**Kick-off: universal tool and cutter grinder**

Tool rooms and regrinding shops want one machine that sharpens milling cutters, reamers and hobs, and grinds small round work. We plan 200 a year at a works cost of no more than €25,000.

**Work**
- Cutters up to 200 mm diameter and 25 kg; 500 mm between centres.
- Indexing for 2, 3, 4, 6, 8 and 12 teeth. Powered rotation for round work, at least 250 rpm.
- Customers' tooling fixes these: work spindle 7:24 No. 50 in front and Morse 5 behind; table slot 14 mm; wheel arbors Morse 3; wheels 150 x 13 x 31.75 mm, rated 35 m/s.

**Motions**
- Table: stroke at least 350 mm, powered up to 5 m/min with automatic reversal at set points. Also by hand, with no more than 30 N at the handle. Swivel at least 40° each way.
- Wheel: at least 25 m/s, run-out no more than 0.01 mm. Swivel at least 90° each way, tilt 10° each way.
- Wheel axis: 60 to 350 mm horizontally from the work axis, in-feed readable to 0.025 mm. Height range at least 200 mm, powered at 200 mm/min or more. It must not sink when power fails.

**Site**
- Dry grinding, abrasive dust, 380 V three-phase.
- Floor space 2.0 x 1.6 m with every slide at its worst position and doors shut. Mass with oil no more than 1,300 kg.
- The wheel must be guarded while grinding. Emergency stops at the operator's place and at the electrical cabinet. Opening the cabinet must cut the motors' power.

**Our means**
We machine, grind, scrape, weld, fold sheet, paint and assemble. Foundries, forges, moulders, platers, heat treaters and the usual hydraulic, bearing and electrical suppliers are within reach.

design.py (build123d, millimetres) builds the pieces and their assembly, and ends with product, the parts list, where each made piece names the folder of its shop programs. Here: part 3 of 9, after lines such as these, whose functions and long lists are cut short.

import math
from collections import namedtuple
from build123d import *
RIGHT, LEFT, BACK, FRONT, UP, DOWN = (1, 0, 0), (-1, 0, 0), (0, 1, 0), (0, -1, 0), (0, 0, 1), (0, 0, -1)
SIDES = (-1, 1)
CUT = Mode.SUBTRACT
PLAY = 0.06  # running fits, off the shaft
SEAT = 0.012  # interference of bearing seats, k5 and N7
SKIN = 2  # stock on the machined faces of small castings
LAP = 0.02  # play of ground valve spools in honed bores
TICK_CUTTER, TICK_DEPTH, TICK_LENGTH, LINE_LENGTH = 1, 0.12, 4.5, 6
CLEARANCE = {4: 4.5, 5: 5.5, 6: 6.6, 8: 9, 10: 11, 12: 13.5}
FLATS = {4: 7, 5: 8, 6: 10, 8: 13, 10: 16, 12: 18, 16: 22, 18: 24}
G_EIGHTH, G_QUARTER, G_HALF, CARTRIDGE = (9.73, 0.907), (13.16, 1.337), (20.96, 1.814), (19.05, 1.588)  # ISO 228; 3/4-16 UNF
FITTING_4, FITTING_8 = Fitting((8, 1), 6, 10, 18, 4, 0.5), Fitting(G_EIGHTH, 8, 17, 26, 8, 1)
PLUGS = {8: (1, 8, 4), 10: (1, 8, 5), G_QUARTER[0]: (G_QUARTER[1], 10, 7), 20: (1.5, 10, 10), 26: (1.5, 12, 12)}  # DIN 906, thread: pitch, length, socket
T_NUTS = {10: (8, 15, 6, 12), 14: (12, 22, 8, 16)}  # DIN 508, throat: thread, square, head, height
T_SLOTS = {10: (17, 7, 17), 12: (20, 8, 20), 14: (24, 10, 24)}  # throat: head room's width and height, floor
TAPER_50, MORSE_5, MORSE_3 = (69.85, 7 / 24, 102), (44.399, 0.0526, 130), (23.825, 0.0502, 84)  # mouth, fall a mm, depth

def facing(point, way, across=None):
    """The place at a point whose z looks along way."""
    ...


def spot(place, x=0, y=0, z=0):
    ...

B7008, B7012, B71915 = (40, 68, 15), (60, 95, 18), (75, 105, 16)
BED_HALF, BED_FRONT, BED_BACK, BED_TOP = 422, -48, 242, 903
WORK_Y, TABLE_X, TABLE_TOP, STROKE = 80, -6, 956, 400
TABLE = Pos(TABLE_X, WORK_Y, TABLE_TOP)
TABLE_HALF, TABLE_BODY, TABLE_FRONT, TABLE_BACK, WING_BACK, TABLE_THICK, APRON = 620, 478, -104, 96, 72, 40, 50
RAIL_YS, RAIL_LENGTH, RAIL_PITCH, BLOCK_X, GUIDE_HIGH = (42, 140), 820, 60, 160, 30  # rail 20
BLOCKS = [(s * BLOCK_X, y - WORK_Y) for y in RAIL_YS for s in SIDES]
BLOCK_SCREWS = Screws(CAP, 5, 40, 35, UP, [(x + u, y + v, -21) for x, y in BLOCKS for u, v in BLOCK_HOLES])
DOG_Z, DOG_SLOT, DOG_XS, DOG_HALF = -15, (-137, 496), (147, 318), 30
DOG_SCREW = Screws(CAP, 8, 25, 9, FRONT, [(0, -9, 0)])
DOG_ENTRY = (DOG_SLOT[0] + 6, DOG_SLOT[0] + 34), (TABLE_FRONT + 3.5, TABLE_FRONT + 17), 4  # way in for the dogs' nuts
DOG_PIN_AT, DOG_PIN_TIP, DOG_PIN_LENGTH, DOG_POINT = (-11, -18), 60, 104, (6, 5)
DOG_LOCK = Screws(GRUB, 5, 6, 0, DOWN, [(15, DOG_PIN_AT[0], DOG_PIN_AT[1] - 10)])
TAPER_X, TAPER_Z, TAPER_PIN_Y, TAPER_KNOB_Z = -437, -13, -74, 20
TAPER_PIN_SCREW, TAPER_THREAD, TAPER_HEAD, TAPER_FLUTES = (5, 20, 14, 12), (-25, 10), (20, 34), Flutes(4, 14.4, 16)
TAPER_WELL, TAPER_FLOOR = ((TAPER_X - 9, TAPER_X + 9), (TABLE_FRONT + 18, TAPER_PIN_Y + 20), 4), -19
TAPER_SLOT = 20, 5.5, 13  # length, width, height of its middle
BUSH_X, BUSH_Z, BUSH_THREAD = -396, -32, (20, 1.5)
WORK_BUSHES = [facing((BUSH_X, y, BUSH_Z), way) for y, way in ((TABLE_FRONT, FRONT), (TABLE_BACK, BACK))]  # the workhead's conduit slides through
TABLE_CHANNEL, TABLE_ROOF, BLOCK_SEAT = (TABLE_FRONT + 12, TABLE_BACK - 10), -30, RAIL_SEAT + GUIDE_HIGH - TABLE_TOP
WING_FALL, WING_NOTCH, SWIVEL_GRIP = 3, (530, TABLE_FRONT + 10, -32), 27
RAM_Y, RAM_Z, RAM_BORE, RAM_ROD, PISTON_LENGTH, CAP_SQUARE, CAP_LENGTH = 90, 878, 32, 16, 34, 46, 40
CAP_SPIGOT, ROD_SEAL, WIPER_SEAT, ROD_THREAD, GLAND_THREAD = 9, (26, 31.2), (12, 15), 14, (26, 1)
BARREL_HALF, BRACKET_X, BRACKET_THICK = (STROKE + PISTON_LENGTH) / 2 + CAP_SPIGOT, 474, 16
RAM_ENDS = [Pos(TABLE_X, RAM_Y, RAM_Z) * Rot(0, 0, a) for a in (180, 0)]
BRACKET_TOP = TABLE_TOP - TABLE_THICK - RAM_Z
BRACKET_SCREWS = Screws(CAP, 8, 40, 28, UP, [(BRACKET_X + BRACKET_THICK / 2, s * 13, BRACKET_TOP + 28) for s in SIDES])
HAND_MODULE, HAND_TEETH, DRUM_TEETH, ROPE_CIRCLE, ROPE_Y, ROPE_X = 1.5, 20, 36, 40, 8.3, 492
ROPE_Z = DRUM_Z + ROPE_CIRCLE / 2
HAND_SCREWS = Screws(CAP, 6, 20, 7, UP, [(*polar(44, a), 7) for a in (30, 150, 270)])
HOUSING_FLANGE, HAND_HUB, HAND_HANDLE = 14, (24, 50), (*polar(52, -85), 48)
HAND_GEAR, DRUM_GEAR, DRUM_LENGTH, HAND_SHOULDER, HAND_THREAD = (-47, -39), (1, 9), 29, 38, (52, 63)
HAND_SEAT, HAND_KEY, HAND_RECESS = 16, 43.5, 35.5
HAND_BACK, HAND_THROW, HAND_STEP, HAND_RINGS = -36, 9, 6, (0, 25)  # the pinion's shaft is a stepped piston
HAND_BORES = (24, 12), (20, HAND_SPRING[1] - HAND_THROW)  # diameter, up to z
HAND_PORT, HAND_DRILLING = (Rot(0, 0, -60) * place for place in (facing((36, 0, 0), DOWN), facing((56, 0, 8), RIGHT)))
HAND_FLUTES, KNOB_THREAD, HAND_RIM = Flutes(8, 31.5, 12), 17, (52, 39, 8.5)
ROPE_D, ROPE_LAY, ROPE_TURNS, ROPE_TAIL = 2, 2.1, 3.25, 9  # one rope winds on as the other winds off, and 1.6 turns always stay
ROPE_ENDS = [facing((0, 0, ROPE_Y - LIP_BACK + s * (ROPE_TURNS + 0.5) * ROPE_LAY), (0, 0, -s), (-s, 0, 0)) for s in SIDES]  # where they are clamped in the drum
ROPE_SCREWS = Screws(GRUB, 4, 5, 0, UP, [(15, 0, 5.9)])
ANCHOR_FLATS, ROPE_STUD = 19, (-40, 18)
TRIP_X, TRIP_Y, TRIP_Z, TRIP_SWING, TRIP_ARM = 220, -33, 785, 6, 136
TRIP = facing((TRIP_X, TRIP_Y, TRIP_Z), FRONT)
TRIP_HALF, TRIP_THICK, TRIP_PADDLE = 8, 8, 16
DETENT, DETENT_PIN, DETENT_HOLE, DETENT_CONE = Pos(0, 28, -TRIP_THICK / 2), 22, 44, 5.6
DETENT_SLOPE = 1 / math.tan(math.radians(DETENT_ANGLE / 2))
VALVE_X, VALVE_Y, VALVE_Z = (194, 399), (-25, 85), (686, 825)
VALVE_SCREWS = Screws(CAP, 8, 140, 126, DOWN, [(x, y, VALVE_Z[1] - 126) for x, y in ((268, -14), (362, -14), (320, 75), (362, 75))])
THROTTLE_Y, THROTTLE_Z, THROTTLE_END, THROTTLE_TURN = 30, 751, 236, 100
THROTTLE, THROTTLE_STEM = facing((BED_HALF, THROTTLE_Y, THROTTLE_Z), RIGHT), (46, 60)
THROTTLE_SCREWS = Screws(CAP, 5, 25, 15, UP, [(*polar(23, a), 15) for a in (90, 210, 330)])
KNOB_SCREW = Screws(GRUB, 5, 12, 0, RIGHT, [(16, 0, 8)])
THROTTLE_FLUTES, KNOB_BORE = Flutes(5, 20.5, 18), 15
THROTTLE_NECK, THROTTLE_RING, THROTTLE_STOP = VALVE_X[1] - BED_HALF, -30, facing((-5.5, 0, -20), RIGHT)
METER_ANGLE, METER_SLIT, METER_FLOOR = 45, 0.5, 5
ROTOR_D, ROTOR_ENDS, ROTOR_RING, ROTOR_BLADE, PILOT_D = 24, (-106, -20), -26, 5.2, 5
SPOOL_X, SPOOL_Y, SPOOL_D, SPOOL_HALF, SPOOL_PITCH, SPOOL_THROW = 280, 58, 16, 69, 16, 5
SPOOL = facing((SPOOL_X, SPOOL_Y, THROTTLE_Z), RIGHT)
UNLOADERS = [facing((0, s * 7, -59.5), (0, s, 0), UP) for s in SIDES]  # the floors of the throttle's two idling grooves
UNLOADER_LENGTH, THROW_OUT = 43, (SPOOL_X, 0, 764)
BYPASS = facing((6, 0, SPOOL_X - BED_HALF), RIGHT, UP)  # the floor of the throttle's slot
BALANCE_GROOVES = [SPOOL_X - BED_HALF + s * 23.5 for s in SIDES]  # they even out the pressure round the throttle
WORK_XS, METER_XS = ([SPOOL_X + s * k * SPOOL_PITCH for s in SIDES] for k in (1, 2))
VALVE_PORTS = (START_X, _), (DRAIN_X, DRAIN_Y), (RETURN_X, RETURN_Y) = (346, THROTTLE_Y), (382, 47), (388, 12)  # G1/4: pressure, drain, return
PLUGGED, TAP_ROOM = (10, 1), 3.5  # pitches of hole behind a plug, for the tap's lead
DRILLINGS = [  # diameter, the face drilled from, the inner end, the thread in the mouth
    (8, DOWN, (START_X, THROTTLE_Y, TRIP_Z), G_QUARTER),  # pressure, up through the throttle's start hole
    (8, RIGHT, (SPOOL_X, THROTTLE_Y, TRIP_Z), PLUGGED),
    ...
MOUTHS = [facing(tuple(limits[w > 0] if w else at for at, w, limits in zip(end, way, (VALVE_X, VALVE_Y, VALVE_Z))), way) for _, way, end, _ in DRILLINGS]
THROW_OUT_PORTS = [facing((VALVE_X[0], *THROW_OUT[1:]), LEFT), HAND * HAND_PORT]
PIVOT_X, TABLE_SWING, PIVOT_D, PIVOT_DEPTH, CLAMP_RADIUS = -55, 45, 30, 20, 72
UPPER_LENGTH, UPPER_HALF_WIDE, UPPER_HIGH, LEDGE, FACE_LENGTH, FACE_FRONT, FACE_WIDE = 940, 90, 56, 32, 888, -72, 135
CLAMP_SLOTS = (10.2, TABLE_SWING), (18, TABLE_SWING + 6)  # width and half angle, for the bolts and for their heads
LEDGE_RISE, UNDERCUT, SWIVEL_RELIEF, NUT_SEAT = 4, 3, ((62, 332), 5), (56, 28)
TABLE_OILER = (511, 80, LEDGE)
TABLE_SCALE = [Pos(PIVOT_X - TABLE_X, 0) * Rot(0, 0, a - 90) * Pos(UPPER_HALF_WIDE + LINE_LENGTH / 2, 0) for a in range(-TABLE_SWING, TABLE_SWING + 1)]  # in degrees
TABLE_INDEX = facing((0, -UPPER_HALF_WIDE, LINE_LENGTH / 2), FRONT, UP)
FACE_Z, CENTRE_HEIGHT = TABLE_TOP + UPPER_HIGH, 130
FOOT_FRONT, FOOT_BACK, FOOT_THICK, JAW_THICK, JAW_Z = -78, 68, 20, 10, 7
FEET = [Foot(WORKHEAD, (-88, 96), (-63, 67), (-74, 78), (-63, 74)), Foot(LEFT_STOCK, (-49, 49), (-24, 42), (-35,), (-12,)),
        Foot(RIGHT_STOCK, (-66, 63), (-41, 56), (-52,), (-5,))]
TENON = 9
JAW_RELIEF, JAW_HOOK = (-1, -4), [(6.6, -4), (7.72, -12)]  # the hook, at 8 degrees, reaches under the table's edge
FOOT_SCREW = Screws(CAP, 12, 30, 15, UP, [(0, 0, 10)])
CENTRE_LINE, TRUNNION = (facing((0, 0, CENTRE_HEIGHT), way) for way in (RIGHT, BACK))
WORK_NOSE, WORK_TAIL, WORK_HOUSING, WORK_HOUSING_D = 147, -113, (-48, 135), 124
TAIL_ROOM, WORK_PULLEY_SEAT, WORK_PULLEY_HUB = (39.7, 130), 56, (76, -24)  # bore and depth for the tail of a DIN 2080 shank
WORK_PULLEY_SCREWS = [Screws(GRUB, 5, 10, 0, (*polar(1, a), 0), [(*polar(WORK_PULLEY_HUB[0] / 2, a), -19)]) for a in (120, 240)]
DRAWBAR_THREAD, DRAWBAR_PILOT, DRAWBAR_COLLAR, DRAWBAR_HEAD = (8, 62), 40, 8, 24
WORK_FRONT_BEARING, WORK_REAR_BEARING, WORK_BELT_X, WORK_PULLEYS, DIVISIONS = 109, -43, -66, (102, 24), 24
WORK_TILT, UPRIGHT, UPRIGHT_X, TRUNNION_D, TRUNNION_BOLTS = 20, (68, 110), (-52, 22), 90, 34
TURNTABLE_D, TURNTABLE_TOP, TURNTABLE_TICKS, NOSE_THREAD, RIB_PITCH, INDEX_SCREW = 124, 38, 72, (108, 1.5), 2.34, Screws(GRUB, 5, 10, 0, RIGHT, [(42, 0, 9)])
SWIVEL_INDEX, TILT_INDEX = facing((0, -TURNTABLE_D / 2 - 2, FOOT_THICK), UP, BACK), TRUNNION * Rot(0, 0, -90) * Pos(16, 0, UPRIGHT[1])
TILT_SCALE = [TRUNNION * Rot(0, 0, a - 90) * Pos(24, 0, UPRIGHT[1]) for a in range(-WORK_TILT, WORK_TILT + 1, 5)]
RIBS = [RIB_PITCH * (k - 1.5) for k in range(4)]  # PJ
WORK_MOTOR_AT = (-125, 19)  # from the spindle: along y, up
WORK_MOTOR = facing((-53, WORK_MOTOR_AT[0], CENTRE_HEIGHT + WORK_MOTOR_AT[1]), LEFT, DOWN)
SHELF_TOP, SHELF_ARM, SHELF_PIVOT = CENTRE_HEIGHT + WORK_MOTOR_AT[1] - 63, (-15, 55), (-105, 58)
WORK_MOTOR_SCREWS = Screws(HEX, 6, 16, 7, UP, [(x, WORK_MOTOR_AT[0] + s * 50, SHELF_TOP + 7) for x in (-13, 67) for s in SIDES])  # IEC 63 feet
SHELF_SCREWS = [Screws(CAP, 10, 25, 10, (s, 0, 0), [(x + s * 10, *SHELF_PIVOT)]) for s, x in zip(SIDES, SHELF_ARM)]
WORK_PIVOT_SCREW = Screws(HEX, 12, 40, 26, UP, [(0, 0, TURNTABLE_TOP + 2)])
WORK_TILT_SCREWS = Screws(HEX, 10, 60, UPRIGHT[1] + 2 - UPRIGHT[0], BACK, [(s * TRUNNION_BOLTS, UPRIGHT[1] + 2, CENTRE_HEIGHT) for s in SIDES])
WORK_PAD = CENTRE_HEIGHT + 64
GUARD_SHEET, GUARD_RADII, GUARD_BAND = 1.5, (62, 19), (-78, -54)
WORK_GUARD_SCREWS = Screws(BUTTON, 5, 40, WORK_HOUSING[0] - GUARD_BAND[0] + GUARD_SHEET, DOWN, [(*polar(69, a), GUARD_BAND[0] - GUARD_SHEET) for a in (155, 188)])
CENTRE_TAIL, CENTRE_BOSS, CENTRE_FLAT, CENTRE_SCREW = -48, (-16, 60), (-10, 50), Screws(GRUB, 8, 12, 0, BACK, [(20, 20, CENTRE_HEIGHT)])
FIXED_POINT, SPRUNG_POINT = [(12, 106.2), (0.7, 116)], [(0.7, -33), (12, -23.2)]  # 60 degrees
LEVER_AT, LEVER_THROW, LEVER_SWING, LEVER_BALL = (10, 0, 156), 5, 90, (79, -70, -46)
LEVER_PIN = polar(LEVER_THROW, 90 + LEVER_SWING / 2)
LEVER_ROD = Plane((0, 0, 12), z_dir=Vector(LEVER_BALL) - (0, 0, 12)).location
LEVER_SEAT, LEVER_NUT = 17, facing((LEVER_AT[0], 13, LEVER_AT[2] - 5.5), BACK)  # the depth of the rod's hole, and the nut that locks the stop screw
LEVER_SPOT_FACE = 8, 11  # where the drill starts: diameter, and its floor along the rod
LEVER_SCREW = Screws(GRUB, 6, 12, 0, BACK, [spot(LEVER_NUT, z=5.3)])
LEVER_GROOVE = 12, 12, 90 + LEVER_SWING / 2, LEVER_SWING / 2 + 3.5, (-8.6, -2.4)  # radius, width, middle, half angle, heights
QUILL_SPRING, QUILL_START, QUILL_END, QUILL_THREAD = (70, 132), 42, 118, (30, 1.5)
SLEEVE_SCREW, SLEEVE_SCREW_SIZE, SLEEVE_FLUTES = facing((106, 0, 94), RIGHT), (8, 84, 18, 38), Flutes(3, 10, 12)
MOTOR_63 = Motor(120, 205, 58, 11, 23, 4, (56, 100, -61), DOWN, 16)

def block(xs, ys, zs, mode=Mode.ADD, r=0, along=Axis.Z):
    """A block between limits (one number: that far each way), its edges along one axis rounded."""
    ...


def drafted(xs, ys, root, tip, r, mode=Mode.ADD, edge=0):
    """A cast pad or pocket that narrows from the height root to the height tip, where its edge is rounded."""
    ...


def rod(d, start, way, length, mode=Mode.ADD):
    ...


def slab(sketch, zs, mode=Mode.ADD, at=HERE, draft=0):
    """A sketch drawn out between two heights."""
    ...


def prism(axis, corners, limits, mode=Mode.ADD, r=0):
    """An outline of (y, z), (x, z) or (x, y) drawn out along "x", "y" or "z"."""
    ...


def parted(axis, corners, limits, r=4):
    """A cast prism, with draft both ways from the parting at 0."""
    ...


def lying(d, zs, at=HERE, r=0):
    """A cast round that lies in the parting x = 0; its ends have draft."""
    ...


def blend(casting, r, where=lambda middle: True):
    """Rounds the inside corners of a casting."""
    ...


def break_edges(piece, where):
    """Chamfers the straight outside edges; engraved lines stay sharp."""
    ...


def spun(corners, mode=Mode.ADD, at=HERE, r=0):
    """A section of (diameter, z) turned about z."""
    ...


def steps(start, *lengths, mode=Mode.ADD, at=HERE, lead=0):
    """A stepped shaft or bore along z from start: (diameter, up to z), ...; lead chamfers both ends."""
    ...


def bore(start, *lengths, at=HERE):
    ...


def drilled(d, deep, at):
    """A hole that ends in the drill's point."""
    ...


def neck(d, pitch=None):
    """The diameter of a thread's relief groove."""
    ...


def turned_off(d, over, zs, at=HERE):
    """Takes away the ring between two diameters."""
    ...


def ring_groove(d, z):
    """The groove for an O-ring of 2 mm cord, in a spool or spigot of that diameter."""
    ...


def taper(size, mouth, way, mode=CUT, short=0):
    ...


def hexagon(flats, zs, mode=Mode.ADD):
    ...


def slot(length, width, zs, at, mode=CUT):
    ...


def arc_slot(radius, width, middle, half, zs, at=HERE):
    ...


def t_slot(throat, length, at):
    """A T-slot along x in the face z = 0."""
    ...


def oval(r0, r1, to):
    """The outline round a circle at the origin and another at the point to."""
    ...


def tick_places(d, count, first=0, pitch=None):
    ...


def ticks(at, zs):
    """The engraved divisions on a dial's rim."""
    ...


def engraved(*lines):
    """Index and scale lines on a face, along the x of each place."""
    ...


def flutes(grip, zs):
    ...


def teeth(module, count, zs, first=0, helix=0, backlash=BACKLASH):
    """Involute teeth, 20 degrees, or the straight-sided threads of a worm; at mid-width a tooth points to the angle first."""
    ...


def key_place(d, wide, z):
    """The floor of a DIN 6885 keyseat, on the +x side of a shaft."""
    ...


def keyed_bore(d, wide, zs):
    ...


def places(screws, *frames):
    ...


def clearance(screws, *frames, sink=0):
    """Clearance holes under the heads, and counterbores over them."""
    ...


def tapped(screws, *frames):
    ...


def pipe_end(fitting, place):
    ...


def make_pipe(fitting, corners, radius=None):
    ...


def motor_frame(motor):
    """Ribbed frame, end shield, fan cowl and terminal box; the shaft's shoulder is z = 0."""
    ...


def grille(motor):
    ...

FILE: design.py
def make_piston_rod():
    inner, outer = PISTON_LENGTH / 2, BRACKET_X + BRACKET_THICK
    with BuildPart() as bar:
        steps(inner - ROD_THREAD - 2, (12, inner - 3), (neck(12), inner), (RAM_ROD - PLAY, BRACKET_X), (12, outer + ROD_THREAD), lead=1.2)
        chamfer(bar.edges().filter_by(GeomType.CIRCLE).group_by(SortBy.RADIUS)[-1], 0.6)  # leads the seals on
    return bar.part


def make_rod_bracket():
    with BuildPart() as bracket:
        prism("x", [(-22, BRACKET_TOP), (-22, -8), (-15, -15), (15, -15), (22, -8), (22, BRACKET_TOP)], (0, BRACKET_THICK), r=1)
        rod(13, (0, 0, 0), RIGHT, BRACKET_THICK, CUT)
        tapped(BRACKET_SCREWS, Pos(-BRACKET_X, 0, 0))
    return bracket.part


# ---------------------------------------------------------------- Hand traverse

def make_hand_housing():
    (wide, step), (narrow, nose) = HAND_BORES
    with BuildPart() as housing:
        steps(HAND_BACK, (44 - 0.04, 0), (112, HOUSING_FLANGE), lead=1.5)
        steps(HOUSING_FLANGE, (27, nose))  # guides the spring and stops the handwheel
        spun([(0, HAND_BACK), (wide + 0.6, HAND_BACK), (wide, HAND_BACK + 1), (wide, step), (narrow + 1, step), (narrow, step + 1.5), (narrow, nose), (0, nose)], CUT)
        bore(-45, (4, -PLUGS[8][1] - TAP_ROOM), (8, 0), at=HAND_DRILLING)
        bore(-FITTING_4.stud - 3, (FITTING_4.thread[0], 0), at=HAND_PORT)
        clearance(HAND_SCREWS, sink=8)
    return housing.part


def make_hand_pinion():
    """As the throttle opens, 20 bar on its step, 275 N, pushes it out of mesh; at stop its spring, 53 N, draws it in again."""
    (wide, _), (narrow, _) = HAND_BORES
    with BuildPart() as pinion:
        teeth(HAND_MODULE, HAND_TEETH, HAND_GEAR, first=90)
        steps(HAND_GEAR[1] - 2, (26, HAND_BACK), (wide - 0.04, HAND_STEP), (narrow - 0.04, HAND_SHOULDER), (HAND_SEAT - 0.02, HAND_HUB[1] - 0.5),
              (neck(12), HAND_THREAD[0]), (12, HAND_THREAD[1]), lead=1.2)
        for (d, _), z in zip(HAND_BORES, HAND_RINGS):
            ring_groove(d, z)
        slot(10, 5, (0, 5), key_place(HAND_SEAT, 5, HAND_KEY))
    return pinion.part


def make_throw_out_tube():
    start, end = (pipe_end(FITTING_4, mouth) for mouth in THROW_OUT_PORTS)
    return make_pipe(FITTING_4._replace(wall=0.75), [start, (end.X, start.Y, start.Z), (end.X, start.Y, end.Z), end], 18)


def make_rope_drum():
    with BuildPart() as drum:
        teeth(HAND_MODULE, DRUM_TEETH, DRUM_GEAR, first=90 + 180 / DRUM_TEETH)
        steps(0.2, (24, 3), (ROPE_CIRCLE - ROPE_D, DRUM_LENGTH - 1.5), (44, DRUM_LENGTH))
        bore(0, (12, 23.8), (17, DRUM_LENGTH))
        with Locations(*ROPE_ENDS):
            rod(2.2, (ROPE_CIRCLE / 2, 0, 0), LEFT, ROPE_TAIL + 1, CUT)
        with Locations(*places(ROPE_SCREWS, *ROPE_ENDS)):
            bore(-10, (ROPE_SCREWS.d, 2), (CLEARANCE[ROPE_SCREWS.d], DRUM_LENGTH))
    return drum.part


def make_rope_turns():
    """The end of a rope that is wound on the drum."""
    with BuildPart() as rope:
        with BuildLine():
            coil = Helix(ROPE_LAY, (ROPE_TURNS + 0.01) * ROPE_LAY, ROPE_CIRCLE / 2, lefthand=True).rotate(Axis.Z, 3.6)
        with BuildSketch(Plane(coil @ 0, z_dir=coil % 0)):
            Circle(ROPE_D / 2)
        sweep(path=coil, is_frenet=True)
        rod(0.9 * ROPE_D, (ROPE_CIRCLE / 2, 0, 0), LEFT, ROPE_TAIL)
    return rope.part


def make_drum_stud():
    with BuildPart() as stud:
        steps(-14, (8, -2.5), (neck(8), 0), (12 - PLAY, 24), (15.5, DRUM_LENGTH), lead=0.8)
        block(1, 8, (DRUM_LENGTH - 2.5, DRUM_LENGTH), CUT)
    return stud.part


def dished_wheel(section, rim, handle, boss):
    """A cast handwheel: its web of (diameter, z), its rim (radius, z, half thickness), and the boss for its handle."""
    radius, z, half = rim
    with BuildPart() as wheel:
        spun(section, r=2.5)
        with Locations((0, 0, z)):
            Torus(radius, half)
        spun([(0, z), (boss + 1, z), (boss, handle[2] + SKIN), (0, handle[2] + SKIN)], at=Pos(*handle[:2], 0))
    return wheel.part


def table_handwheel_casting():
    back, front = HAND_HUB[0] - SKIN, HAND_HUB[1] + SKIN
    section = [(0, back), (66, back), (104, 32), (104, 43), (88, 43), (85, 37), (66, 32), (51, 32), (48, front), (0, front)]
    return dished_wheel(section, HAND_RIM, HAND_HANDLE, 13)


def make_table_handwheel():
    with BuildPart() as wheel:
        add(table_handwheel_casting())
        bore(-13, (6, 0), (16, SKIN), at=Pos(*HAND_HANDLE))
        bore(0, (90, HAND_HUB[0]), (HAND_RECESS, HAND_SHOULDER))  # the spring's seat
        bore(HAND_HUB[1], (54, HAND_HUB[1] + SKIN))
        keyed_bore(HAND_SEAT, 5, (HAND_SHOULDER, HAND_HUB[1]))
    return wheel.part


def make_handwheel_knob():
    """The table handwheel's nut."""
    with BuildPart() as knob:
        spun([(0, 0), (46, 0), (58, 2), (58, 12), (50, 15), (28, 16), (24, 25), (0, 27)], r=1.5)
        flutes(HAND_FLUTES, (0, 17))
        bore(0, (12, KNOB_THREAD))
    return knob.part


def make_handle(d, length, thread):
    with BuildPart() as handle:
        spun([(0, -10), (thread, -10), (thread, 0), (thread + 4, 0), (thread + 4, 3), (0.75 * d, 6), (d, 0.75 * length), (d, length - 0.3 * d), (0.6 * d, length), (0, length)])
    return handle.part


# ---------------------------------------------------------------- Valve unit

def make_valve_block():
    with BuildPart() as body:
        block(VALVE_X, VALVE_Y, VALVE_Z)
        bore(TRIP_Y - VALVE_Y[1], (26, ROTOR_ENDS[0] + TAP_ROOM * PLUGS[26][0]), (ROTOR_D, ROTOR_ENDS[1]), (12.5, 0), at=TRIP)
        bore(THROTTLE_END - BED_HALF, (20, 0), at=THROTTLE)
        drilled(8, BED_HALF - TRIP_X + 3, THROTTLE)
        bore(VALVE_X[0] - SPOOL_X, (20, TAP_ROOM * PLUGS[20][0] - SPOOL_HALF - SPOOL_THROW), (SPOOL_D, SPOOL_HALF + SPOOL_THROW), at=SPOOL)
        bore(-DETENT_HOLE, (8, 0), at=TRIP * DETENT)
        for (d, _, end, thread), mouth in zip(DRILLINGS, MOUTHS):
            drilled(d, (mouth.position - end).length + d / 2 + 0.5, mouth)
            bore(-15 if thread == G_QUARTER else -PLUGS[10][1] - TAP_ROOM, (thread[0], 0), at=mouth)
        clearance(VALVE_SCREWS, sink=30)
    return body.part


def make_valve_rotor():
    (back, front), ports, drain = ROTOR_ENDS, TRIP_Y - SPOOL_Y, TRIP_Y - THROTTLE_Y
    with BuildPart() as rotor:
        steps(back + 0.2, (ROTOR_D - LAP, drain - 3), (18, drain + 3), (ROTOR_D - LAP, front - 0.2), (12 - LAP, TRIP_THICK / 2), lead=0.5)
        ring_groove(ROTOR_D, ROTOR_RING)
        for s in SIDES:
            block((s * ROTOR_BLADE / 2, s * ROTOR_D), ROTOR_D, (ports - 4, ports + 4), CUT)  # pressure on the right of the blade, drain on its left
        slot(2 * (drain + 2 - back), 6, (ROTOR_D / 2 - 2, ROTOR_D), facing((0, 0, back), LEFT, UP))  # leads the left side and the end to the drain
        rod(3, (-6, 0, 0), RIGHT, 12, CUT)
    return rotor.part


def make_reversing_spool():
    """Three lands; the cones on the outer ones brake the table before it turns back."""
    d, edge = SPOOL_D - LAP, 2 * SPOOL_PITCH - 4.5
    half = [(d, 4.5), (10, 4.5), (10, edge - 2), (d - 1, edge - 2), (d, edge), (d, 50), (8, 50), (8, SPOOL_HALF - 0.5), (7, SPOOL_HALF), (0, SPOOL_HALF)]
    with BuildPart() as spool:
        spun(half + [(d, -z) for d, z in reversed(half)])
    return spool.part


def make_reversing_lever():
    with BuildPart() as lever:
        with BuildSketch() as outline:
            Circle(14)
            Rectangle(2 * TRIP_HALF, TRIP_ARM + 9, align=(Align.CENTER, Align.MIN))
            fillet(outline.vertices().filter_by(lambda corner: corner.Y > 1), 6.5)
        extrude(amount=TRIP_THICK / 2, both=True)
        bore(-TRIP_THICK, (12, TRIP_THICK))
        rod(3, (-14, 0, 0), RIGHT, 28, CUT)
        bore(-TRIP_THICK, (6, TRIP_THICK), at=Pos(0, TRIP_ARM, 0))
        for s in SIDES:
            spun([(0, 0), (DETENT_CONE, 0), (0, DETENT_SLOPE * DETENT_CONE / 2)], CUT, Rot(0, 0, s * TRIP_SWING) * DETENT)
    return lever.part


def make_detent_pin():
    with BuildPart() as pin:
        spun([(0, 0), (1, 0), (8 - PLAY, -3.5 * DETENT_SLOPE), (8 - PLAY, 0.5 - DETENT_PIN), (7, -DETENT_PIN), (0, -DETENT_PIN)])
    return pin.part


def make_trip_block():
    """The dogs strike its sides; the paddle throws it by hand."""
    with BuildPart() as trip:
        block(12, (-15, 14), (-7, TRIP_PADDLE), r=3.5)
        prism("z", [(12, -15), (12, 14), (-12, 14), (-12, 5), (-72, 5), (-72, -15)], (TRIP_PADDLE, 24), r=3.5)
        block(TRIP_HALF + 0.05, (-25, 10), (-7, TRIP_THICK / 2), CUT, r=4.5)
        bore(0, (6.6, 24))
    return trip.part


def make_trip_handle():
    with BuildPart() as handle:
        steps(-5, (6, 24), (12, 54), lead=0.7)
        with Locations((0, 0, 60)):
            Sphere(12)
    return handle.part


def make_throttle_flange():
    with BuildPart() as flange:
        spun([(0, 0), (63, 0), (63, 19), (58, 22), (30, 22), (30, 34), (26, 36), (0, 36)])
        steps(THROTTLE_NECK, (22, 0))
        bore(THROTTLE_NECK, (14, 36))
        flanks = [spot(Rot(0, 0, a), x, y)[:2] for a, x, y in ((0, 0, -1.5), (0, 20, -1.5), (THROTTLE_TURN, 20, 1.5), (THROTTLE_TURN, 0, 1.5))]
        prism("z", flanks, (THROTTLE_NECK, THROTTLE_NECK + 6), CUT)  # the stop pin swings here
        clearance(THROTTLE_SCREWS, sink=8)
    return flange.part


def make_throttle_spool():
    """The bypass closes at 35 degrees
    and the idling grooves at 41, the supply opens at 43, and from 51 the slits meter the outflow, to 4.5 l/min or 7 m/min of the table."""
    drain = DRAIN_X - BED_HALF
    with BuildPart() as spool:
        steps(THROTTLE_END - BED_HALF + 0.2, (20 - LAP, drain - 3), (15, drain + 3), (20 - LAP, THROTTLE_NECK - 0.2), (14 - PLAY, THROTTLE_STEM[0]), (10 - 0.04, THROTTLE_STEM[1]), lead=0.5)
        ring_groove(20, THROTTLE_RING)
        for z in BALANCE_GROOVES:
            turned_off(19.4, 21, (z - 0.5, z + 0.5))
        slot(2 * SPOOL_PITCH + 6, 6, (0, 4), BYPASS)
        for floor in UNLOADERS:
            slot(UNLOADER_LENGTH, 6, (0, 4), floor)  # the lower unloads the pump, the upper vents the handwheel's throw-out
        rod(8, (-10, 0, START_X - BED_HALF), RIGHT, 20, CUT)  # start hole
        with Locations(*[Pos(0, 0, x - BED_HALF) * Rot(0, 0, METER_ANGLE) for x in METER_XS]):
            rod(3, (-10, 0, 0), RIGHT, 20, CUT)
            for s in SIDES:
                block((s * METER_FLOOR, s * 10), 10, METER_SLIT / 2, CUT)  # metering slits
        bore(-2, (3, 16), at=THROTTLE_STOP)
        block((4, 6), 5, (THROTTLE_STEM[0] + 2, THROTTLE_STEM[1]), CUT)  # flat for the knob's screw
    return spool.part


def make_throttle_knob():
    with BuildPart() as knob:
        steps(0, (38, 20), lead=2)
        flutes(THROTTLE_FLUTES, (0, 20))
        bore(0, (10, KNOB_BORE))
        tapped(KNOB_SCREW)
    return knob.part


# ---------------------------------------------------------------- Tables

def lower_table_hollows():
    """What the sand leaves open under the table."""
    mouth = BLOCK_SEAT - 6
    with BuildPart() as hollows:
        drafted(TABLE_BODY - 16, TABLE_CHANNEL, mouth, TABLE_ROOF, 10, edge=4)
        drafted((BUSH_X - 18, BUSH_X + 18), TABLE_CHANNEL, mouth, BUSH_Z + 14, 6, edge=2)  # the workhead's conduit crosses to the rear
        for x, y in BLOCKS:
            drafted((x - 30, x + 30), (y - 23, y + 23 if y < 0 else TABLE_BACK), TABLE_ROOF, mouth, 5, CUT)
            drafted((x, 2.3 * x), (y - 8, y + 8), TABLE_ROOF, 2 - APRON, 5, CUT, edge=3)  # rib
        for s in SIDES:
            drafted((s * 510, s * (TABLE_HALF - 9)), (TABLE_FRONT + 9, WING_BACK - 9), mouth, -13, 8, edge=4)
    return hollows.part


def make_lower_table():
    pivot, (notch_x, notch_y, notch_z) = Pos(PIVOT_X - TABLE_X, 0, 0), WING_NOTCH
    with BuildPart() as table:
        block(TABLE_BODY, (TABLE_FRONT, TABLE_BACK), (-APRON, 0))
        block(2 * BLOCK_X, (TABLE_CHANNEL[0] + 2, TABLE_CHANNEL[1] - 2), (BLOCK_SEAT, -APRON))
        for s in SIDES:
            prism("y", [(s * TABLE_BODY, 0), (s * TABLE_HALF, -WING_FALL), (s * TABLE_HALF, -TABLE_THICK), (s * TABLE_BODY, -TABLE_THICK)], (TABLE_FRONT, WING_BACK))  # wings that roof the rails
            block((s * (TABLE_BODY - 40), s * TABLE_BODY), TABLE_CHANNEL, (-APRON, -TABLE_THICK), CUT)
            block((s * notch_x, s * TABLE_HALF), (notch_y, WING_BACK), (-TABLE_THICK, notch_z), CUT)
        add(lower_table_hollows(), mode=CUT)
        t_slot(10, DOG_SLOT[1] - DOG_SLOT[0], facing((sum(DOG_SLOT) / 2, TABLE_FRONT, DOG_Z), FRONT))  # T-slot 10
        block(*DOG_ENTRY[:2], (BLOCK_SEAT, DOG_Z), CUT, r=DOG_ENTRY[2])
        bore(-PIVOT_DEPTH, (PIVOT_D, 0), at=pivot)
        engraved(*TABLE_SCALE)
        for a in (90, 270):
            for (wide, half), top in zip(CLAMP_SLOTS, (0, -SWIVEL_GRIP)):
                arc_slot(CLAMP_RADIUS, wide, a, half, (-TABLE_THICK, top), pivot)
        rod(10, (TAPER_X, TABLE_FRONT, TAPER_Z), BACK, 30, CUT)
        block(*TAPER_WELL[:2], (TAPER_FLOOR, 0), CUT, r=TAPER_WELL[2])
        for s in SIDES:
            rod(10, (s * ROPE_X, ROPE_Y - WORK_Y, -TABLE_THICK), UP, 20, CUT)
        with Locations(*WORK_BUSHES):
            bore(-16, (BUSH_THREAD[0], 0))
        clearance(BLOCK_SCREWS, sink=22)
        clearance(BRACKET_SCREWS, *[TABLE.inverse() * end for end in RAM_ENDS], sink=14)
        break_edges(table, lambda at: not TABLE_FRONT + 1 < at.Y < TABLE_BACK - 1 or abs(at.X) > TABLE_HALF - 1)
    return table.part


def make_rope_anchor():
    with BuildPart() as anchor:
        with Locations(Rot(0, 0, 90)):
            hexagon(ANCHOR_FLATS, (-26, 0))
        steps(-1, (neck(10), 3), (10, 15), lead=1)
        rod(CLEARANCE[5], (-12, 0, ROPE_Z - TABLE_TOP + TABLE_THICK), RIGHT, 24, CUT)
    return anchor.part


def make_rope_stud():
    """Swaged onto the rope; its two nuts tension it."""
    with BuildPart() as stud:
        steps(ROPE_STUD[0], (4.4, ROPE_STUD[0] + 18), (5, ROPE_STUD[1]), lead=0.5)
    return stud.part


def make_dog():
    with BuildPart() as dog:
        block(DOG_HALF, (-20, 0), (-29, 10))
        chamfer(dog.edges().filter_by(Axis.Y), 1)
        slot(2 * DOG_HALF, 10 - PLAY, (0, 7), facing((0, 0, 0), BACK), Mode.ADD)  # tenon for the T-slot 10
        block(7.6, (0, 7), 6, CUT)
        rod(8, (-DOG_HALF, *DOG_PIN_AT), RIGHT, 2 * DOG_HALF, CUT)
        clearance(DOG_SCREW, sink=12)
        tapped(DOG_LOCK)
    return dog.part


def make_dog_pin():
    with BuildPart() as pin:
        steps(0, DOG_POINT, (8, DOG_PIN_LENGTH - 12), (15, DOG_PIN_LENGTH), lead=1)
    return pin.part


def make_taper_screw():
    with BuildPart() as screw:
        steps(TAPER_THREAD[0], (10, TAPER_THREAD[1] + 4), (16, TAPER_HEAD[0]), (26, TAPER_HEAD[1]), lead=1.5)
        flutes(TAPER_FLUTES, TAPER_HEAD)
    return screw.part


def make_table_pivot():
    with BuildPart() as pivot:
        steps(-PIVOT_DEPTH, (PIVOT_D + 0.04, 0), (PIVOT_D - 0.03, 16), lead=1)
    return pivot.part

def make_swivel_table():
    middle, rear, shoulder = TABLE_X - PIVOT_X, FACE_FRONT + FACE_WIDE, LEDGE + LEDGE_RISE
    with BuildPart() as table:
        prism("x", [(-UPPER_HALF_WIDE, 0), (UPPER_HALF_WIDE, 0), (UPPER_HALF_WIDE, LEDGE), (rear, shoulder), (FACE_FRONT, shoulder), (-UPPER_HALF_WIDE, LEDGE)], (middle - UPPER_LENGTH / 2, middle + UPPER_LENGTH / 2))
        prism("x", [(FACE_FRONT + UNDERCUT, shoulder), (rear, shoulder), (rear, UPPER_HIGH), (FACE_FRONT, UPPER_HIGH)], (middle - FACE_LENGTH / 2, middle + FACE_LENGTH / 2))  # undercut for the jaws
        t_slot(14, UPPER_LENGTH + 40, Pos(middle, 0, UPPER_HIGH))  # T-slot 14
        for s in SIDES:
            block([s * x for x in SWIVEL_RELIEF[0]], UPPER_HALF_WIDE, (0, SWIVEL_RELIEF[1]), CUT)  # it bears at the pivot and at both ends
            rod(11, (0, s * CLAMP_RADIUS, 0), UP, LEDGE, CUT)
            slot(*NUT_SEAT, (LEDGE, UPPER_HIGH), Pos(0, s * CLAMP_RADIUS, 0))
        bore(0, (PIVOT_D, 18))
        engraved(TABLE_INDEX)
        rod(10, (TAPER_X + middle, TAPER_PIN_Y, 0), UP, 28, CUT)
        slot(*TAPER_SLOT[:2], (-14, 0), facing((TAPER_X + middle, -UPPER_HALF_WIDE, TAPER_SLOT[2]), FRONT, UP))
        bore(-10, (6, 0), (14, 6), at=Pos(*TABLE_OILER))
        break_edges(table, lambda at: at.Z > UPPER_HIGH - 1 and abs(at.X) > NUT_SEAT[0] / 2)
        break_edges(table, lambda at: at.Z > 1 and (abs(at.X - middle) > UPPER_LENGTH / 2 - 1 or abs(at.Y) > UPPER_HALF_WIDE - 1 and at.X > -SWIVEL_RELIEF[0][1]))
    return table.part


def make_taper_pin():
    with BuildPart() as pin:
        steps(0.5, (10 - PLAY, 27.5), lead=0.5)
        rod(5, (0, -5, TAPER_KNOB_Z), BACK, 10, CUT)
    return pin.part


def make_thumb_screw(thread, length, d, high):
    with BuildPart() as screw:
        steps(-length, (thread, -2.5), (neck(thread), 0), (0.7 * d, high / 2), (d, high), lead=0.6)
    return screw.part


def make_swivel_bolt():
    with BuildPart() as bolt:
        steps(-SWIVEL_GRIP - 1, (10, LEDGE + 11), lead=1)
        block(10, 8, (-SWIVEL_GRIP - 7, -SWIVEL_GRIP), r=3)
    return bolt.part


def make_cable_bush():
    with BuildPart() as bush:
        steps(-8, (BUSH_THREAD[0], 0), (36, 9))
        bore(-8, (16, 9))
        fillet(bush.edges().group_by(Axis.Z)[-1].sort_by(SortBy.LENGTH)[0], 9)
        fillet(bush.edges().group_by(Axis.Z)[-1].sort_by(SortBy.LENGTH)[-1], 0.8)
    return bush.part


# ---------------------------------------------------------------- Workhead

def foot_faces(foot):
    """The sole that workhead and tailstocks share, with its tenon for the T-slot 14."""
    block(200, 100, (-20, 0), CUT)
    block(200, (-100, FOOT_FRONT), (0, 2 * FOOT_THICK), CUT)
    block(foot.tenon, 7 - PLAY / 2, (-TENON, 0))
    clearance(FOOT_SCREW, *[Pos(x, 0, 0) for x in foot.bolts], sink=30)
    for x in foot.jaws:
        rod(8, (x, FOOT_FRONT, JAW_Z), BACK, 24, CUT)


def make_t_nut(throat):
    (d, square, head, high), (_, room, floor) = T_NUTS[throat], T_SLOTS[throat]
    low = room - floor - head
    with BuildPart() as nut:
        block(square / 2, square / 2, (low, low + head))
        block(square / 2, throat / 2 - 0.15, (low, low + high))
        bore(low, (d, 0))
    return nut.part


def make_jaw():
    with BuildPart() as jaw:
        prism("x", [(-JAW_THICK, 26), (0, 26), (0, 14), (JAW_RELIEF[0], 14), JAW_RELIEF, *JAW_HOOK, (-JAW_THICK, JAW_HOOK[1][1])], 21)
        rod(9, (0, 0, JAW_Z), FRONT, JAW_THICK, CUT)
    return jaw.part


def workhead_base_casting():
    with BuildPart() as base:
        drafted(FEET[0].ends, (FOOT_FRONT - SKIN - 1, FOOT_BACK), -SKIN, FOOT_THICK + SKIN, 9, edge=6)
        drafted(72, 10, -SKIN, -TENON - SKIN, 3)
        blend(base, 3)
    return base.part


def make_workhead_base():
    with BuildPart() as base:
        add(workhead_base_casting())
        foot_faces(FEET[0])
        bore(FOOT_THICK - 6, (50, FOOT_THICK), (300, FOOT_THICK + SKIN))
        engraved(SWIVEL_INDEX)
        block(10, 8, (-TENON, 0), CUT)
        tapped(WORK_PIVOT_SCREW)
    return base.part


def workhead_bracket_casting():
    inner, outer = UPRIGHT
    with BuildPart() as bracket:
        lying(55, (FOOT_THICK - 9, FOOT_THICK))
        lying(TURNTABLE_D + 2 * SKIN, (FOOT_THICK - 4, TURNTABLE_TOP + 1))
        parted("x", [(20, 30), (outer - 1, 30), (outer - 1, CENTRE_HEIGHT), (inner + 1, CENTRE_HEIGHT), (inner + 1, 77), (20, TURNTABLE_TOP)], UPRIGHT_X, r=3)
        lying(TRUNNION_D + 2 * SKIN, (inner - 3.5, outer + 3.5), TRUNNION)
        blend(bracket, 2.5, lambda at: not 20 < at.Z < 60)
    return bracket.part


def make_workhead_bracket():
    inner, outer = UPRIGHT
    with BuildPart() as bracket:
        add(workhead_bracket_casting())
        bore(0, (60, FOOT_THICK - 5.5))
        turned_off(50 - PLAY, 140, (0, FOOT_THICK))
        turned_off(TURNTABLE_D, 140, (0, FOOT_THICK + 9))
        ticks(tick_places(TURNTABLE_D, TURNTABLE_TICKS), (FOOT_THICK, FOOT_THICK + TICK_LENGTH))
        bore(inner - 5, (100, inner), (40, outer), (104, outer + 5), at=TRUNNION)
        for a in (0, 180):
            arc_slot(TRUNNION_BOLTS, 10.2, a, WORK_TILT, UPRIGHT, TRUNNION)
        engraved(*TILT_SCALE)
        bore(0, (CLEARANCE[WORK_PIVOT_SCREW.d], TURNTABLE_TOP - 1), (30, TURNTABLE_TOP + 2))
    return bracket.part


def workhead_housing_casting():
    (rear, front), level = WORK_HOUSING, Rot(0, 0, 90)
    with BuildPart() as housing:
        lying(WORK_HOUSING_D, (rear - 4, front + 4), CENTRE_LINE * level, r=6)
        lying(TRUNNION_D + 2 * SKIN, (0, UPRIGHT[0] + 3.5), TRUNNION * level)
        lying(45, (0, UPRIGHT[1] + 3), TRUNNION * level)
        drafted((75, 119), 19, CENTRE_HEIGHT, WORK_PAD + 14, 7)  # pad for the tooth rest
        spun([(0, CENTRE_HEIGHT), (30, CENTRE_HEIGHT), (22, WORK_PAD + SKIN), (0, WORK_PAD + SKIN)])
        arm = (SHELF_ARM[0] - 3, SHELF_ARM[1] + 3)
        drafted(arm, (-61, -10), CENTRE_HEIGHT, 56, 7, edge=3)
        for back, low in ((-42, 58), (-70, SHELF_PIVOT[1] - 14)):
            drafted(arm, (SHELF_PIVOT[0] - 14, back), SHELF_PIVOT[1] + 14, low, 5, edge=3)
        for tip in (111, 168):  # bears the belt's guard
            drafted((rear - 3.5, rear + 11), (-77, -40), CENTRE_HEIGHT, tip, 3)
        bore(rear - 5, (82, 30), (96, front + 5), at=CENTRE_LINE)
        blend(housing, 2.5, lambda at: at.Y > -42 or at.Z > 75)
    return housing.part


def make_workhead_housing():
    (rear, front), shoulder = WORK_HOUSING, WORK_FRONT_BEARING + B71915[2]
    with BuildPart() as housing:
        add(workhead_housing_casting())
        bore(rear - 5, (200, rear), (B7012[1] - SEAT, WORK_REAR_BEARING + B7012[2]), (88, WORK_FRONT_BEARING), (B71915[1], shoulder), (NOSE_THREAD[0], front),
             (200, front + 5), at=CENTRE_LINE)
        turned_off(40 - PLAY, 100, UPRIGHT, TRUNNION)
        bore(UPRIGHT[1], (50, UPRIGHT[1] + 5), at=TRUNNION)
        engraved(TILT_INDEX)
        for s, x, screws in zip(SIDES, SHELF_ARM, SHELF_SCREWS):
            block((x, x + s * 12), (-140, SHELF_PIVOT[0] + 26), (0, 100), CUT)
            tapped(screws)
        bore(WORK_PAD - 24, (12, WORK_PAD), (32, WORK_PAD + SKIN))
        rod(8, (119, 0, WORK_PAD + 6), LEFT, 19, CUT)
        tapped(WORK_TILT_SCREWS)
        tapped(WORK_GUARD_SCREWS._replace(length=45), CENTRE_LINE)
    return housing.part


def make_work_spindle():
    shoulder, nut = WORK_FRONT_BEARING + B71915[2], WORK_REAR_BEARING
    with BuildPart() as spindle:
        steps(WORK_TAIL, (WORK_PULLEY_SEAT - 0.02, nut - 16), (B7012[0], nut - 1), (neck(60, 2), nut + 3), (B7012[0] + SEAT, -8), (64.03, 14), (70, WORK_FRONT_BEARING - 2),
              (B71915[0] + SEAT, shoulder), (84, WORK_NOSE), lead=1)
        taper(TAPER_50, WORK_NOSE, -1)  # 7:24 No. 50
        bore(WORK_NOSE - TAIL_ROOM[1], (TAIL_ROOM[0], WORK_NOSE))
        taper(MORSE_5, WORK_TAIL, 1)  # Morse 5
        slot(12, 5, (0, 5), key_place(WORK_PULLEY_SEAT, 5, WORK_BELT_X - 0.5))
    return spindle.part


def make_work_drawbar():
    """M24, for No. 50 shanks. Its pilot lies free in the Morse socket."""
    (mouth, fall, _), head, collar = MORSE_5, WORK_TAIL - DRAWBAR_HEAD, WORK_TAIL - DRAWBAR_COLLAR
    with BuildPart() as bar:
        hexagon(FLATS[18], (head, collar))
        steps(collar, (54, WORK_TAIL), (24, DRAWBAR_THREAD[0] - 5), (neck(24, 3), DRAWBAR_THREAD[0]), (24, DRAWBAR_THREAD[1]), lead=1.5)
        taper((mouth - 0.1, fall, DRAWBAR_PILOT), WORK_TAIL, 1, Mode.ADD)
    return bar.part


def make_index_ring():
    with BuildPart() as ring:
        steps(-6, (86, 14), lead=0.5)
        bore(-6, (64, 14))
        with PolarLocations(43, DIVISIONS):
            rod(6, (0, 0, 0), LEFT, 7, CUT)
        tapped(INDEX_SCREW)
    return ring.part


def make_index_plunger_body():
    with BuildPart() as body:
        steps(-20, (12, 0))
        hexagon(14, (0, 5))
        bore(-20, (6, 5))
    return body.part


def make_index_plunger():
    with BuildPart() as plunger:
        steps(-20, (6 - 0.04, 11), (14, 21), lead=1)
    return plunger.part


def make_nose_ring():
    """Clamps the front bearing, and closes it with a gap and a grease groove."""
    start, face = WORK_FRONT_BEARING + B71915[2], WORK_HOUSING[1]
    with BuildPart() as ring:
        steps(start, (neck(*NOSE_THREAD), start + 1.5), (NOSE_THREAD[0], face - 2.5), (neck(*NOSE_THREAD), face + 2), lead=0.5)
        spun([(0, face), (118, face), (118, WORK_NOSE - 6), (112, WORK_NOSE - 2), (0, WORK_NOSE - 2)])
        bore(start, (97, start + 3), (84.6, face), (88, face + 3), (84.6, WORK_NOSE))
        rod(4, (59, 0, face + 3), LEFT, 5, CUT)  # for a hook spanner
    return ring.part


def ribs(d):
    """The inner outline of the belt, as (diameter, z)."""
    return [(d - deep, z + side) for z in RIBS for deep, side in ((0, -1), (4, -0.27), (4, 0.27), (0, 1))]


def rib_grooves(d, z):
    spun([(d + 1, RIBS[0] - 1), *ribs(d + 0.001), (d + 1, RIBS[-1] + 1)], CUT, Pos(0, 0, z))


def make_work_pulley():
    """Its skirt runs in the housing's mouth as a gap seal."""
    skirt = WORK_REAR_BEARING - 1 - WORK_BELT_X
    with BuildPart() as pulley:
        steps(WORK_PULLEY_HUB[1], (WORK_PULLEY_HUB[0], -7), (WORK_PULLEYS[0] - 2, 7), (B7012[1] - 0.6, skirt), lead=0.5)
        rib_grooves(WORK_PULLEYS[0] - 2, 0)
        keyed_bore(WORK_PULLEY_SEAT, 5, (WORK_PULLEY_HUB[1], 7))  # a slip fit, which leaves the Morse socket round
        bore(7, (84, skirt))
        for screws in WORK_PULLEY_SCREWS:
            tapped(screws)
    return pulley.part


def make_work_motor_pulley():
    with BuildPart() as pulley:
        steps(0, (26, 7), (WORK_PULLEYS[1] - 2, 21), lead=0.5)
        rib_grooves(WORK_PULLEYS[1] - 2, WORK_MOTOR.position.X - WORK_BELT_X)
        keyed_bore(MOTOR_63.shaft - 0.02, MOTOR_63.key, (0, 21))
    return pulley.part


def make_work_belt():
    big, small = (d / 2 - 1 for d in WORK_PULLEYS)
    with BuildPart() as belt:
        slab(oval(big + 2, small + 2, WORK_MOTOR_AT), 2 * RIB_PITCH)
        slab(oval(big, small, WORK_MOTOR_AT), 2 * RIB_PITCH, CUT)
    return belt.part


def make_work_guard():
    face = GUARD_BAND[0]
    with BuildPart() as guard:
        slab(oval(*[r + GUARD_SHEET for r in GUARD_RADII], WORK_MOTOR_AT), (face - GUARD_SHEET, face))
        bore(face - GUARD_SHEET, (WORK_PULLEY_HUB[0] + 4, face))
        clearance(WORK_GUARD_SCREWS)
    return guard.part


def make_work_guard_band():
    """Rolled from strip; one straight run lies on y = 0, and has the seam."""
    big, small = GUARD_RADII
    run = math.sqrt(math.hypot(*WORK_MOTOR_AT) ** 2 - (big - small) ** 2)
    with BuildPart() as band:
        for more, mode in ((GUARD_SHEET, Mode.ADD), (0, CUT)):
            slab(oval(big + more, small + more, (run, small - big)), GUARD_BAND, mode, Pos(0, big + GUARD_SHEET, 0))
        block((20, 20.2), 5, GUARD_BAND, CUT)
    return band.part


def motor_shelf_casting():
    with BuildPart() as shelf:
        drafted((-33, 88), (WORK_MOTOR_AT[0] - 62, WORK_MOTOR_AT[0] + 60), SHELF_TOP + SKIN, SHELF_TOP - 12, 5)
        for s, x in zip(SIDES, SHELF_ARM):
            drafted((x - s * 3, x + s * 13), (SHELF_PIVOT[0] - 16, SHELF_PIVOT[0] + 16), SHELF_TOP - 10, SHELF_PIVOT[1] - 13, 4, edge=2)
        blend(shelf, 3)
    return shelf.part


def make_motor_shelf():
    """Swings on its two screws to tension the belt."""
    with BuildPart() as shelf:
        add(motor_shelf_casting())
        block(100, 200, (SHELF_TOP, SHELF_TOP + SKIN), CUT)
        for s, x, screws in zip(SIDES, SHELF_ARM, SHELF_SCREWS):
            for side in ((x - s * 8, x), (x + s * screws.grip, x + s * 18)):
                block(side, 200, (0, SHELF_TOP - 12), CUT)
            clearance(screws)
        tapped(WORK_MOTOR_SCREWS)
    return shelf.part


def make_work_motor():
    with BuildPart() as motor:
        add(motor_frame(MOTOR_63))
        for s in SIDES:
            block((56, 63), (s * 28, s * 60), (-136, -27))
            block((30, 60), (s * 28, s * 36), (-136, -27))
            for z in (-58, -104):
                prism("z", [(56, s * 34), (56, s * 57), (26, s * 44), (26, s * 34)], (z, z + 4))
        clearance(WORK_MOTOR_SCREWS, WORK_MOTOR.inverse())
        bore(-60.1, (MOTOR_63.shaft + 4, 0))
        grille(MOTOR_63)
    return motor.part


# ---------------------------------------------------------------- Tailstocks

def cast_foot(foot):
    with BuildPart() as plate:
        parted("y", [(x, z) for x, zs in zip(foot.ends, ((FOOT_THICK + 1, -20), (-20, FOOT_THICK + 1))) for z in zs], 90, r=5)
        prism("x", [(FOOT_FRONT - SKIN, -SKIN), (-10, -4.5), (-10, -TENON - SKIN), (0, -TENON - 3), (10, -TENON - SKIN), (10, -4.5), (FOOT_BACK, -SKIN), (FOOT_BACK, 14),
                    (FOOT_BACK - 16, 30), (FOOT_FRONT - SKIN, 30)], 100, Mode.INTERSECT)
    return plate.part


def left_tailstock_casting():
    with BuildPart() as stock:
        parted("y", [(-24, 4), (38, 4), (54, CENTRE_HEIGHT + 8), (-8, CENTRE_HEIGHT + 8)], 64, r=3)
        prism("x", [(-60, 14), (60, 14), (18, CENTRE_HEIGHT), (-18, CENTRE_HEIGHT)], 100, Mode.INTERSECT)
        fillet(stock.edges().filter_by(lambda edge: edge.length > 100 and abs(edge.center().Y) > 30), 5)
        add(cast_foot(FEET[1]))
        lying(44, (CENTRE_BOSS[0] - 2.5, CENTRE_BOSS[1] + 2.5), CENTRE_LINE, r=5)
        blend(stock, 4, lambda at: at.Z < 30)
        blend(stock, 2, lambda at: at.Z > 90)
    return stock.part


def make_left_tailstock():
    left, right = CENTRE_BOSS
    with BuildPart() as stock:
        add(left_tailstock_casting())
        bore(left - 3, (46, left), (18, right), (46, right + 3), at=CENTRE_LINE)
        foot_faces(FEET[1])
        tapped(CENTRE_SCREW)
    return stock.part


def make_fixed_centre():
    with BuildPart() as centre:
        steps(CENTRE_TAIL - 10, (8, CENTRE_TAIL - 2), (neck(8), CENTRE_TAIL + 2), lead=0.8)
        spun([(0, CENTRE_TAIL), (18 - 0.04, CENTRE_TAIL), (18 - 0.04, 96), (12, 102), *FIXED_POINT, (0, FIXED_POINT[1][1])])
        block((8, 10), 9, CENTRE_FLAT, CUT)  # for the set screw
    return centre.part


def make_round_cap(d, length, *bores):
    with BuildPart() as cap:
        steps(0, (d, length), lead=2.5)
        bore(0, *bores)
    return cap.part


def make_centre_cap():
    return make_round_cap(22, 18, (8, 13))


def make_quill_cap():
    return make_round_cap(38, 22, (QUILL_THREAD[0], 11), (QUILL_THREAD[0] + 0.5, QUILL_SPRING[1] - QUILL_END))


def right_tailstock_casting():
    with BuildPart() as stock:
        parted("y", [(-52, 9), (41, 9), (106, 84), (114, 112), (114, 136), (46, 136), (44, 102), (44, 63), (12, 63)], 62, r=3)
        prism("x", [(-60, 14), (60, 14), (28, 84), (20, 136), (-20, 136), (-28, 84)], 130, Mode.INTERSECT)
        add(cast_foot(FEET[2]))
        lying(48, (QUILL_START - 2.5, QUILL_END + 2.5), CENTRE_LINE, r=5)
        blend(stock, 4, lambda at: at.Z < 30)
    return stock.part


def make_right_tailstock():
    with BuildPart() as stock:
        add(right_tailstock_casting())
        bore(QUILL_START - 3, (50, QUILL_START), (32, QUILL_END), (50, QUILL_END + 3), at=CENTRE_LINE)
        bore(-70, (8.2, 0), (13.5, 10), at=SLEEVE_SCREW)
        foot_faces(FEET[2])
    return stock.part


def quill_sleeve_casting():
    with BuildPart() as sleeve:
        lying(40, (-14.5, QUILL_START + 2.5), CENTRE_LINE, r=4)
        lying(37, (0, QUILL_END + 14.5), CENTRE_LINE)
        lying(28, (-26, 2.5), Pos(*LEVER_AT) * Rot(0, 0, 90))
        parted("y", [(6, 65), (41, 65), (41, 73), (36, 73), (36, CENTRE_HEIGHT), (11, CENTRE_HEIGHT), (11, 73), (6, 73)], 14, r=2)  # its screw keeps it from turning
        blend(sleeve, 3)
    return sleeve.part


def make_quill_sleeve():
    end = QUILL_END + 12
    with BuildPart() as sleeve:
        add(quill_sleeve_casting())
        bore(QUILL_START, (50, end + 5), at=CENTRE_LINE)
        steps(QUILL_START - 2, (32 - 0.04, QUILL_END - 3), (neck(*QUILL_THREAD), QUILL_END), (QUILL_THREAD[0], end), at=CENTRE_LINE, lead=1)
        bore(-15, (42, -12), (20, end), at=CENTRE_LINE)
        bore(-26, (18, 0), (30, 3), at=Pos(*LEVER_AT))
        bore(-100, (SLEEVE_SCREW_SIZE[0], -65), at=SLEEVE_SCREW)
        bore(0, (13, 10), at=LEVER_NUT)
        tapped(LEVER_SCREW)
    return sleeve.part


def make_sleeve_screw():
    thread, length, d, high = SLEEVE_SCREW_SIZE
    with BuildPart() as screw:
        steps(-length, (thread, 0), (12.5, high - 14), (d, high), lead=0.8)
        flutes(SLEEVE_FLUTES, (high - 14, high))
    return screw.part


def make_sprung_centre():
    at = LEVER_AT[0] + LEVER_PIN[0]
    with BuildPart() as centre:
        spun([(0, SPRUNG_POINT[0][1]), *SPRUNG_POINT, (12, -17), (20 - 0.04, -15), (20 - 0.04, QUILL_SPRING[0] - 1), (18, QUILL_SPRING[0]), (0, QUILL_SPRING[0])])
        block(11, (3, 11), (at - 2.05, at + 2.05), CUT)  # cross slot for the lever's pin
    return centre.part


def make_lever_hub():
    with BuildPart() as hub:
        steps(-15, (18 - PLAY, 0), (24, 17), lead=1)
        rod(4 - 0.02, (*LEVER_PIN, -15), UP, 5, CUT)
        arc_slot(*LEVER_GROOVE)  # its ends stop the lever
        bore(LEVER_SPOT_FACE[1], (LEVER_SPOT_FACE[0], LEVER_SEAT), at=LEVER_ROD)
        drilled(7, LEVER_SEAT, LEVER_ROD * Pos(0, 0, LEVER_SEAT))
    return hub.part
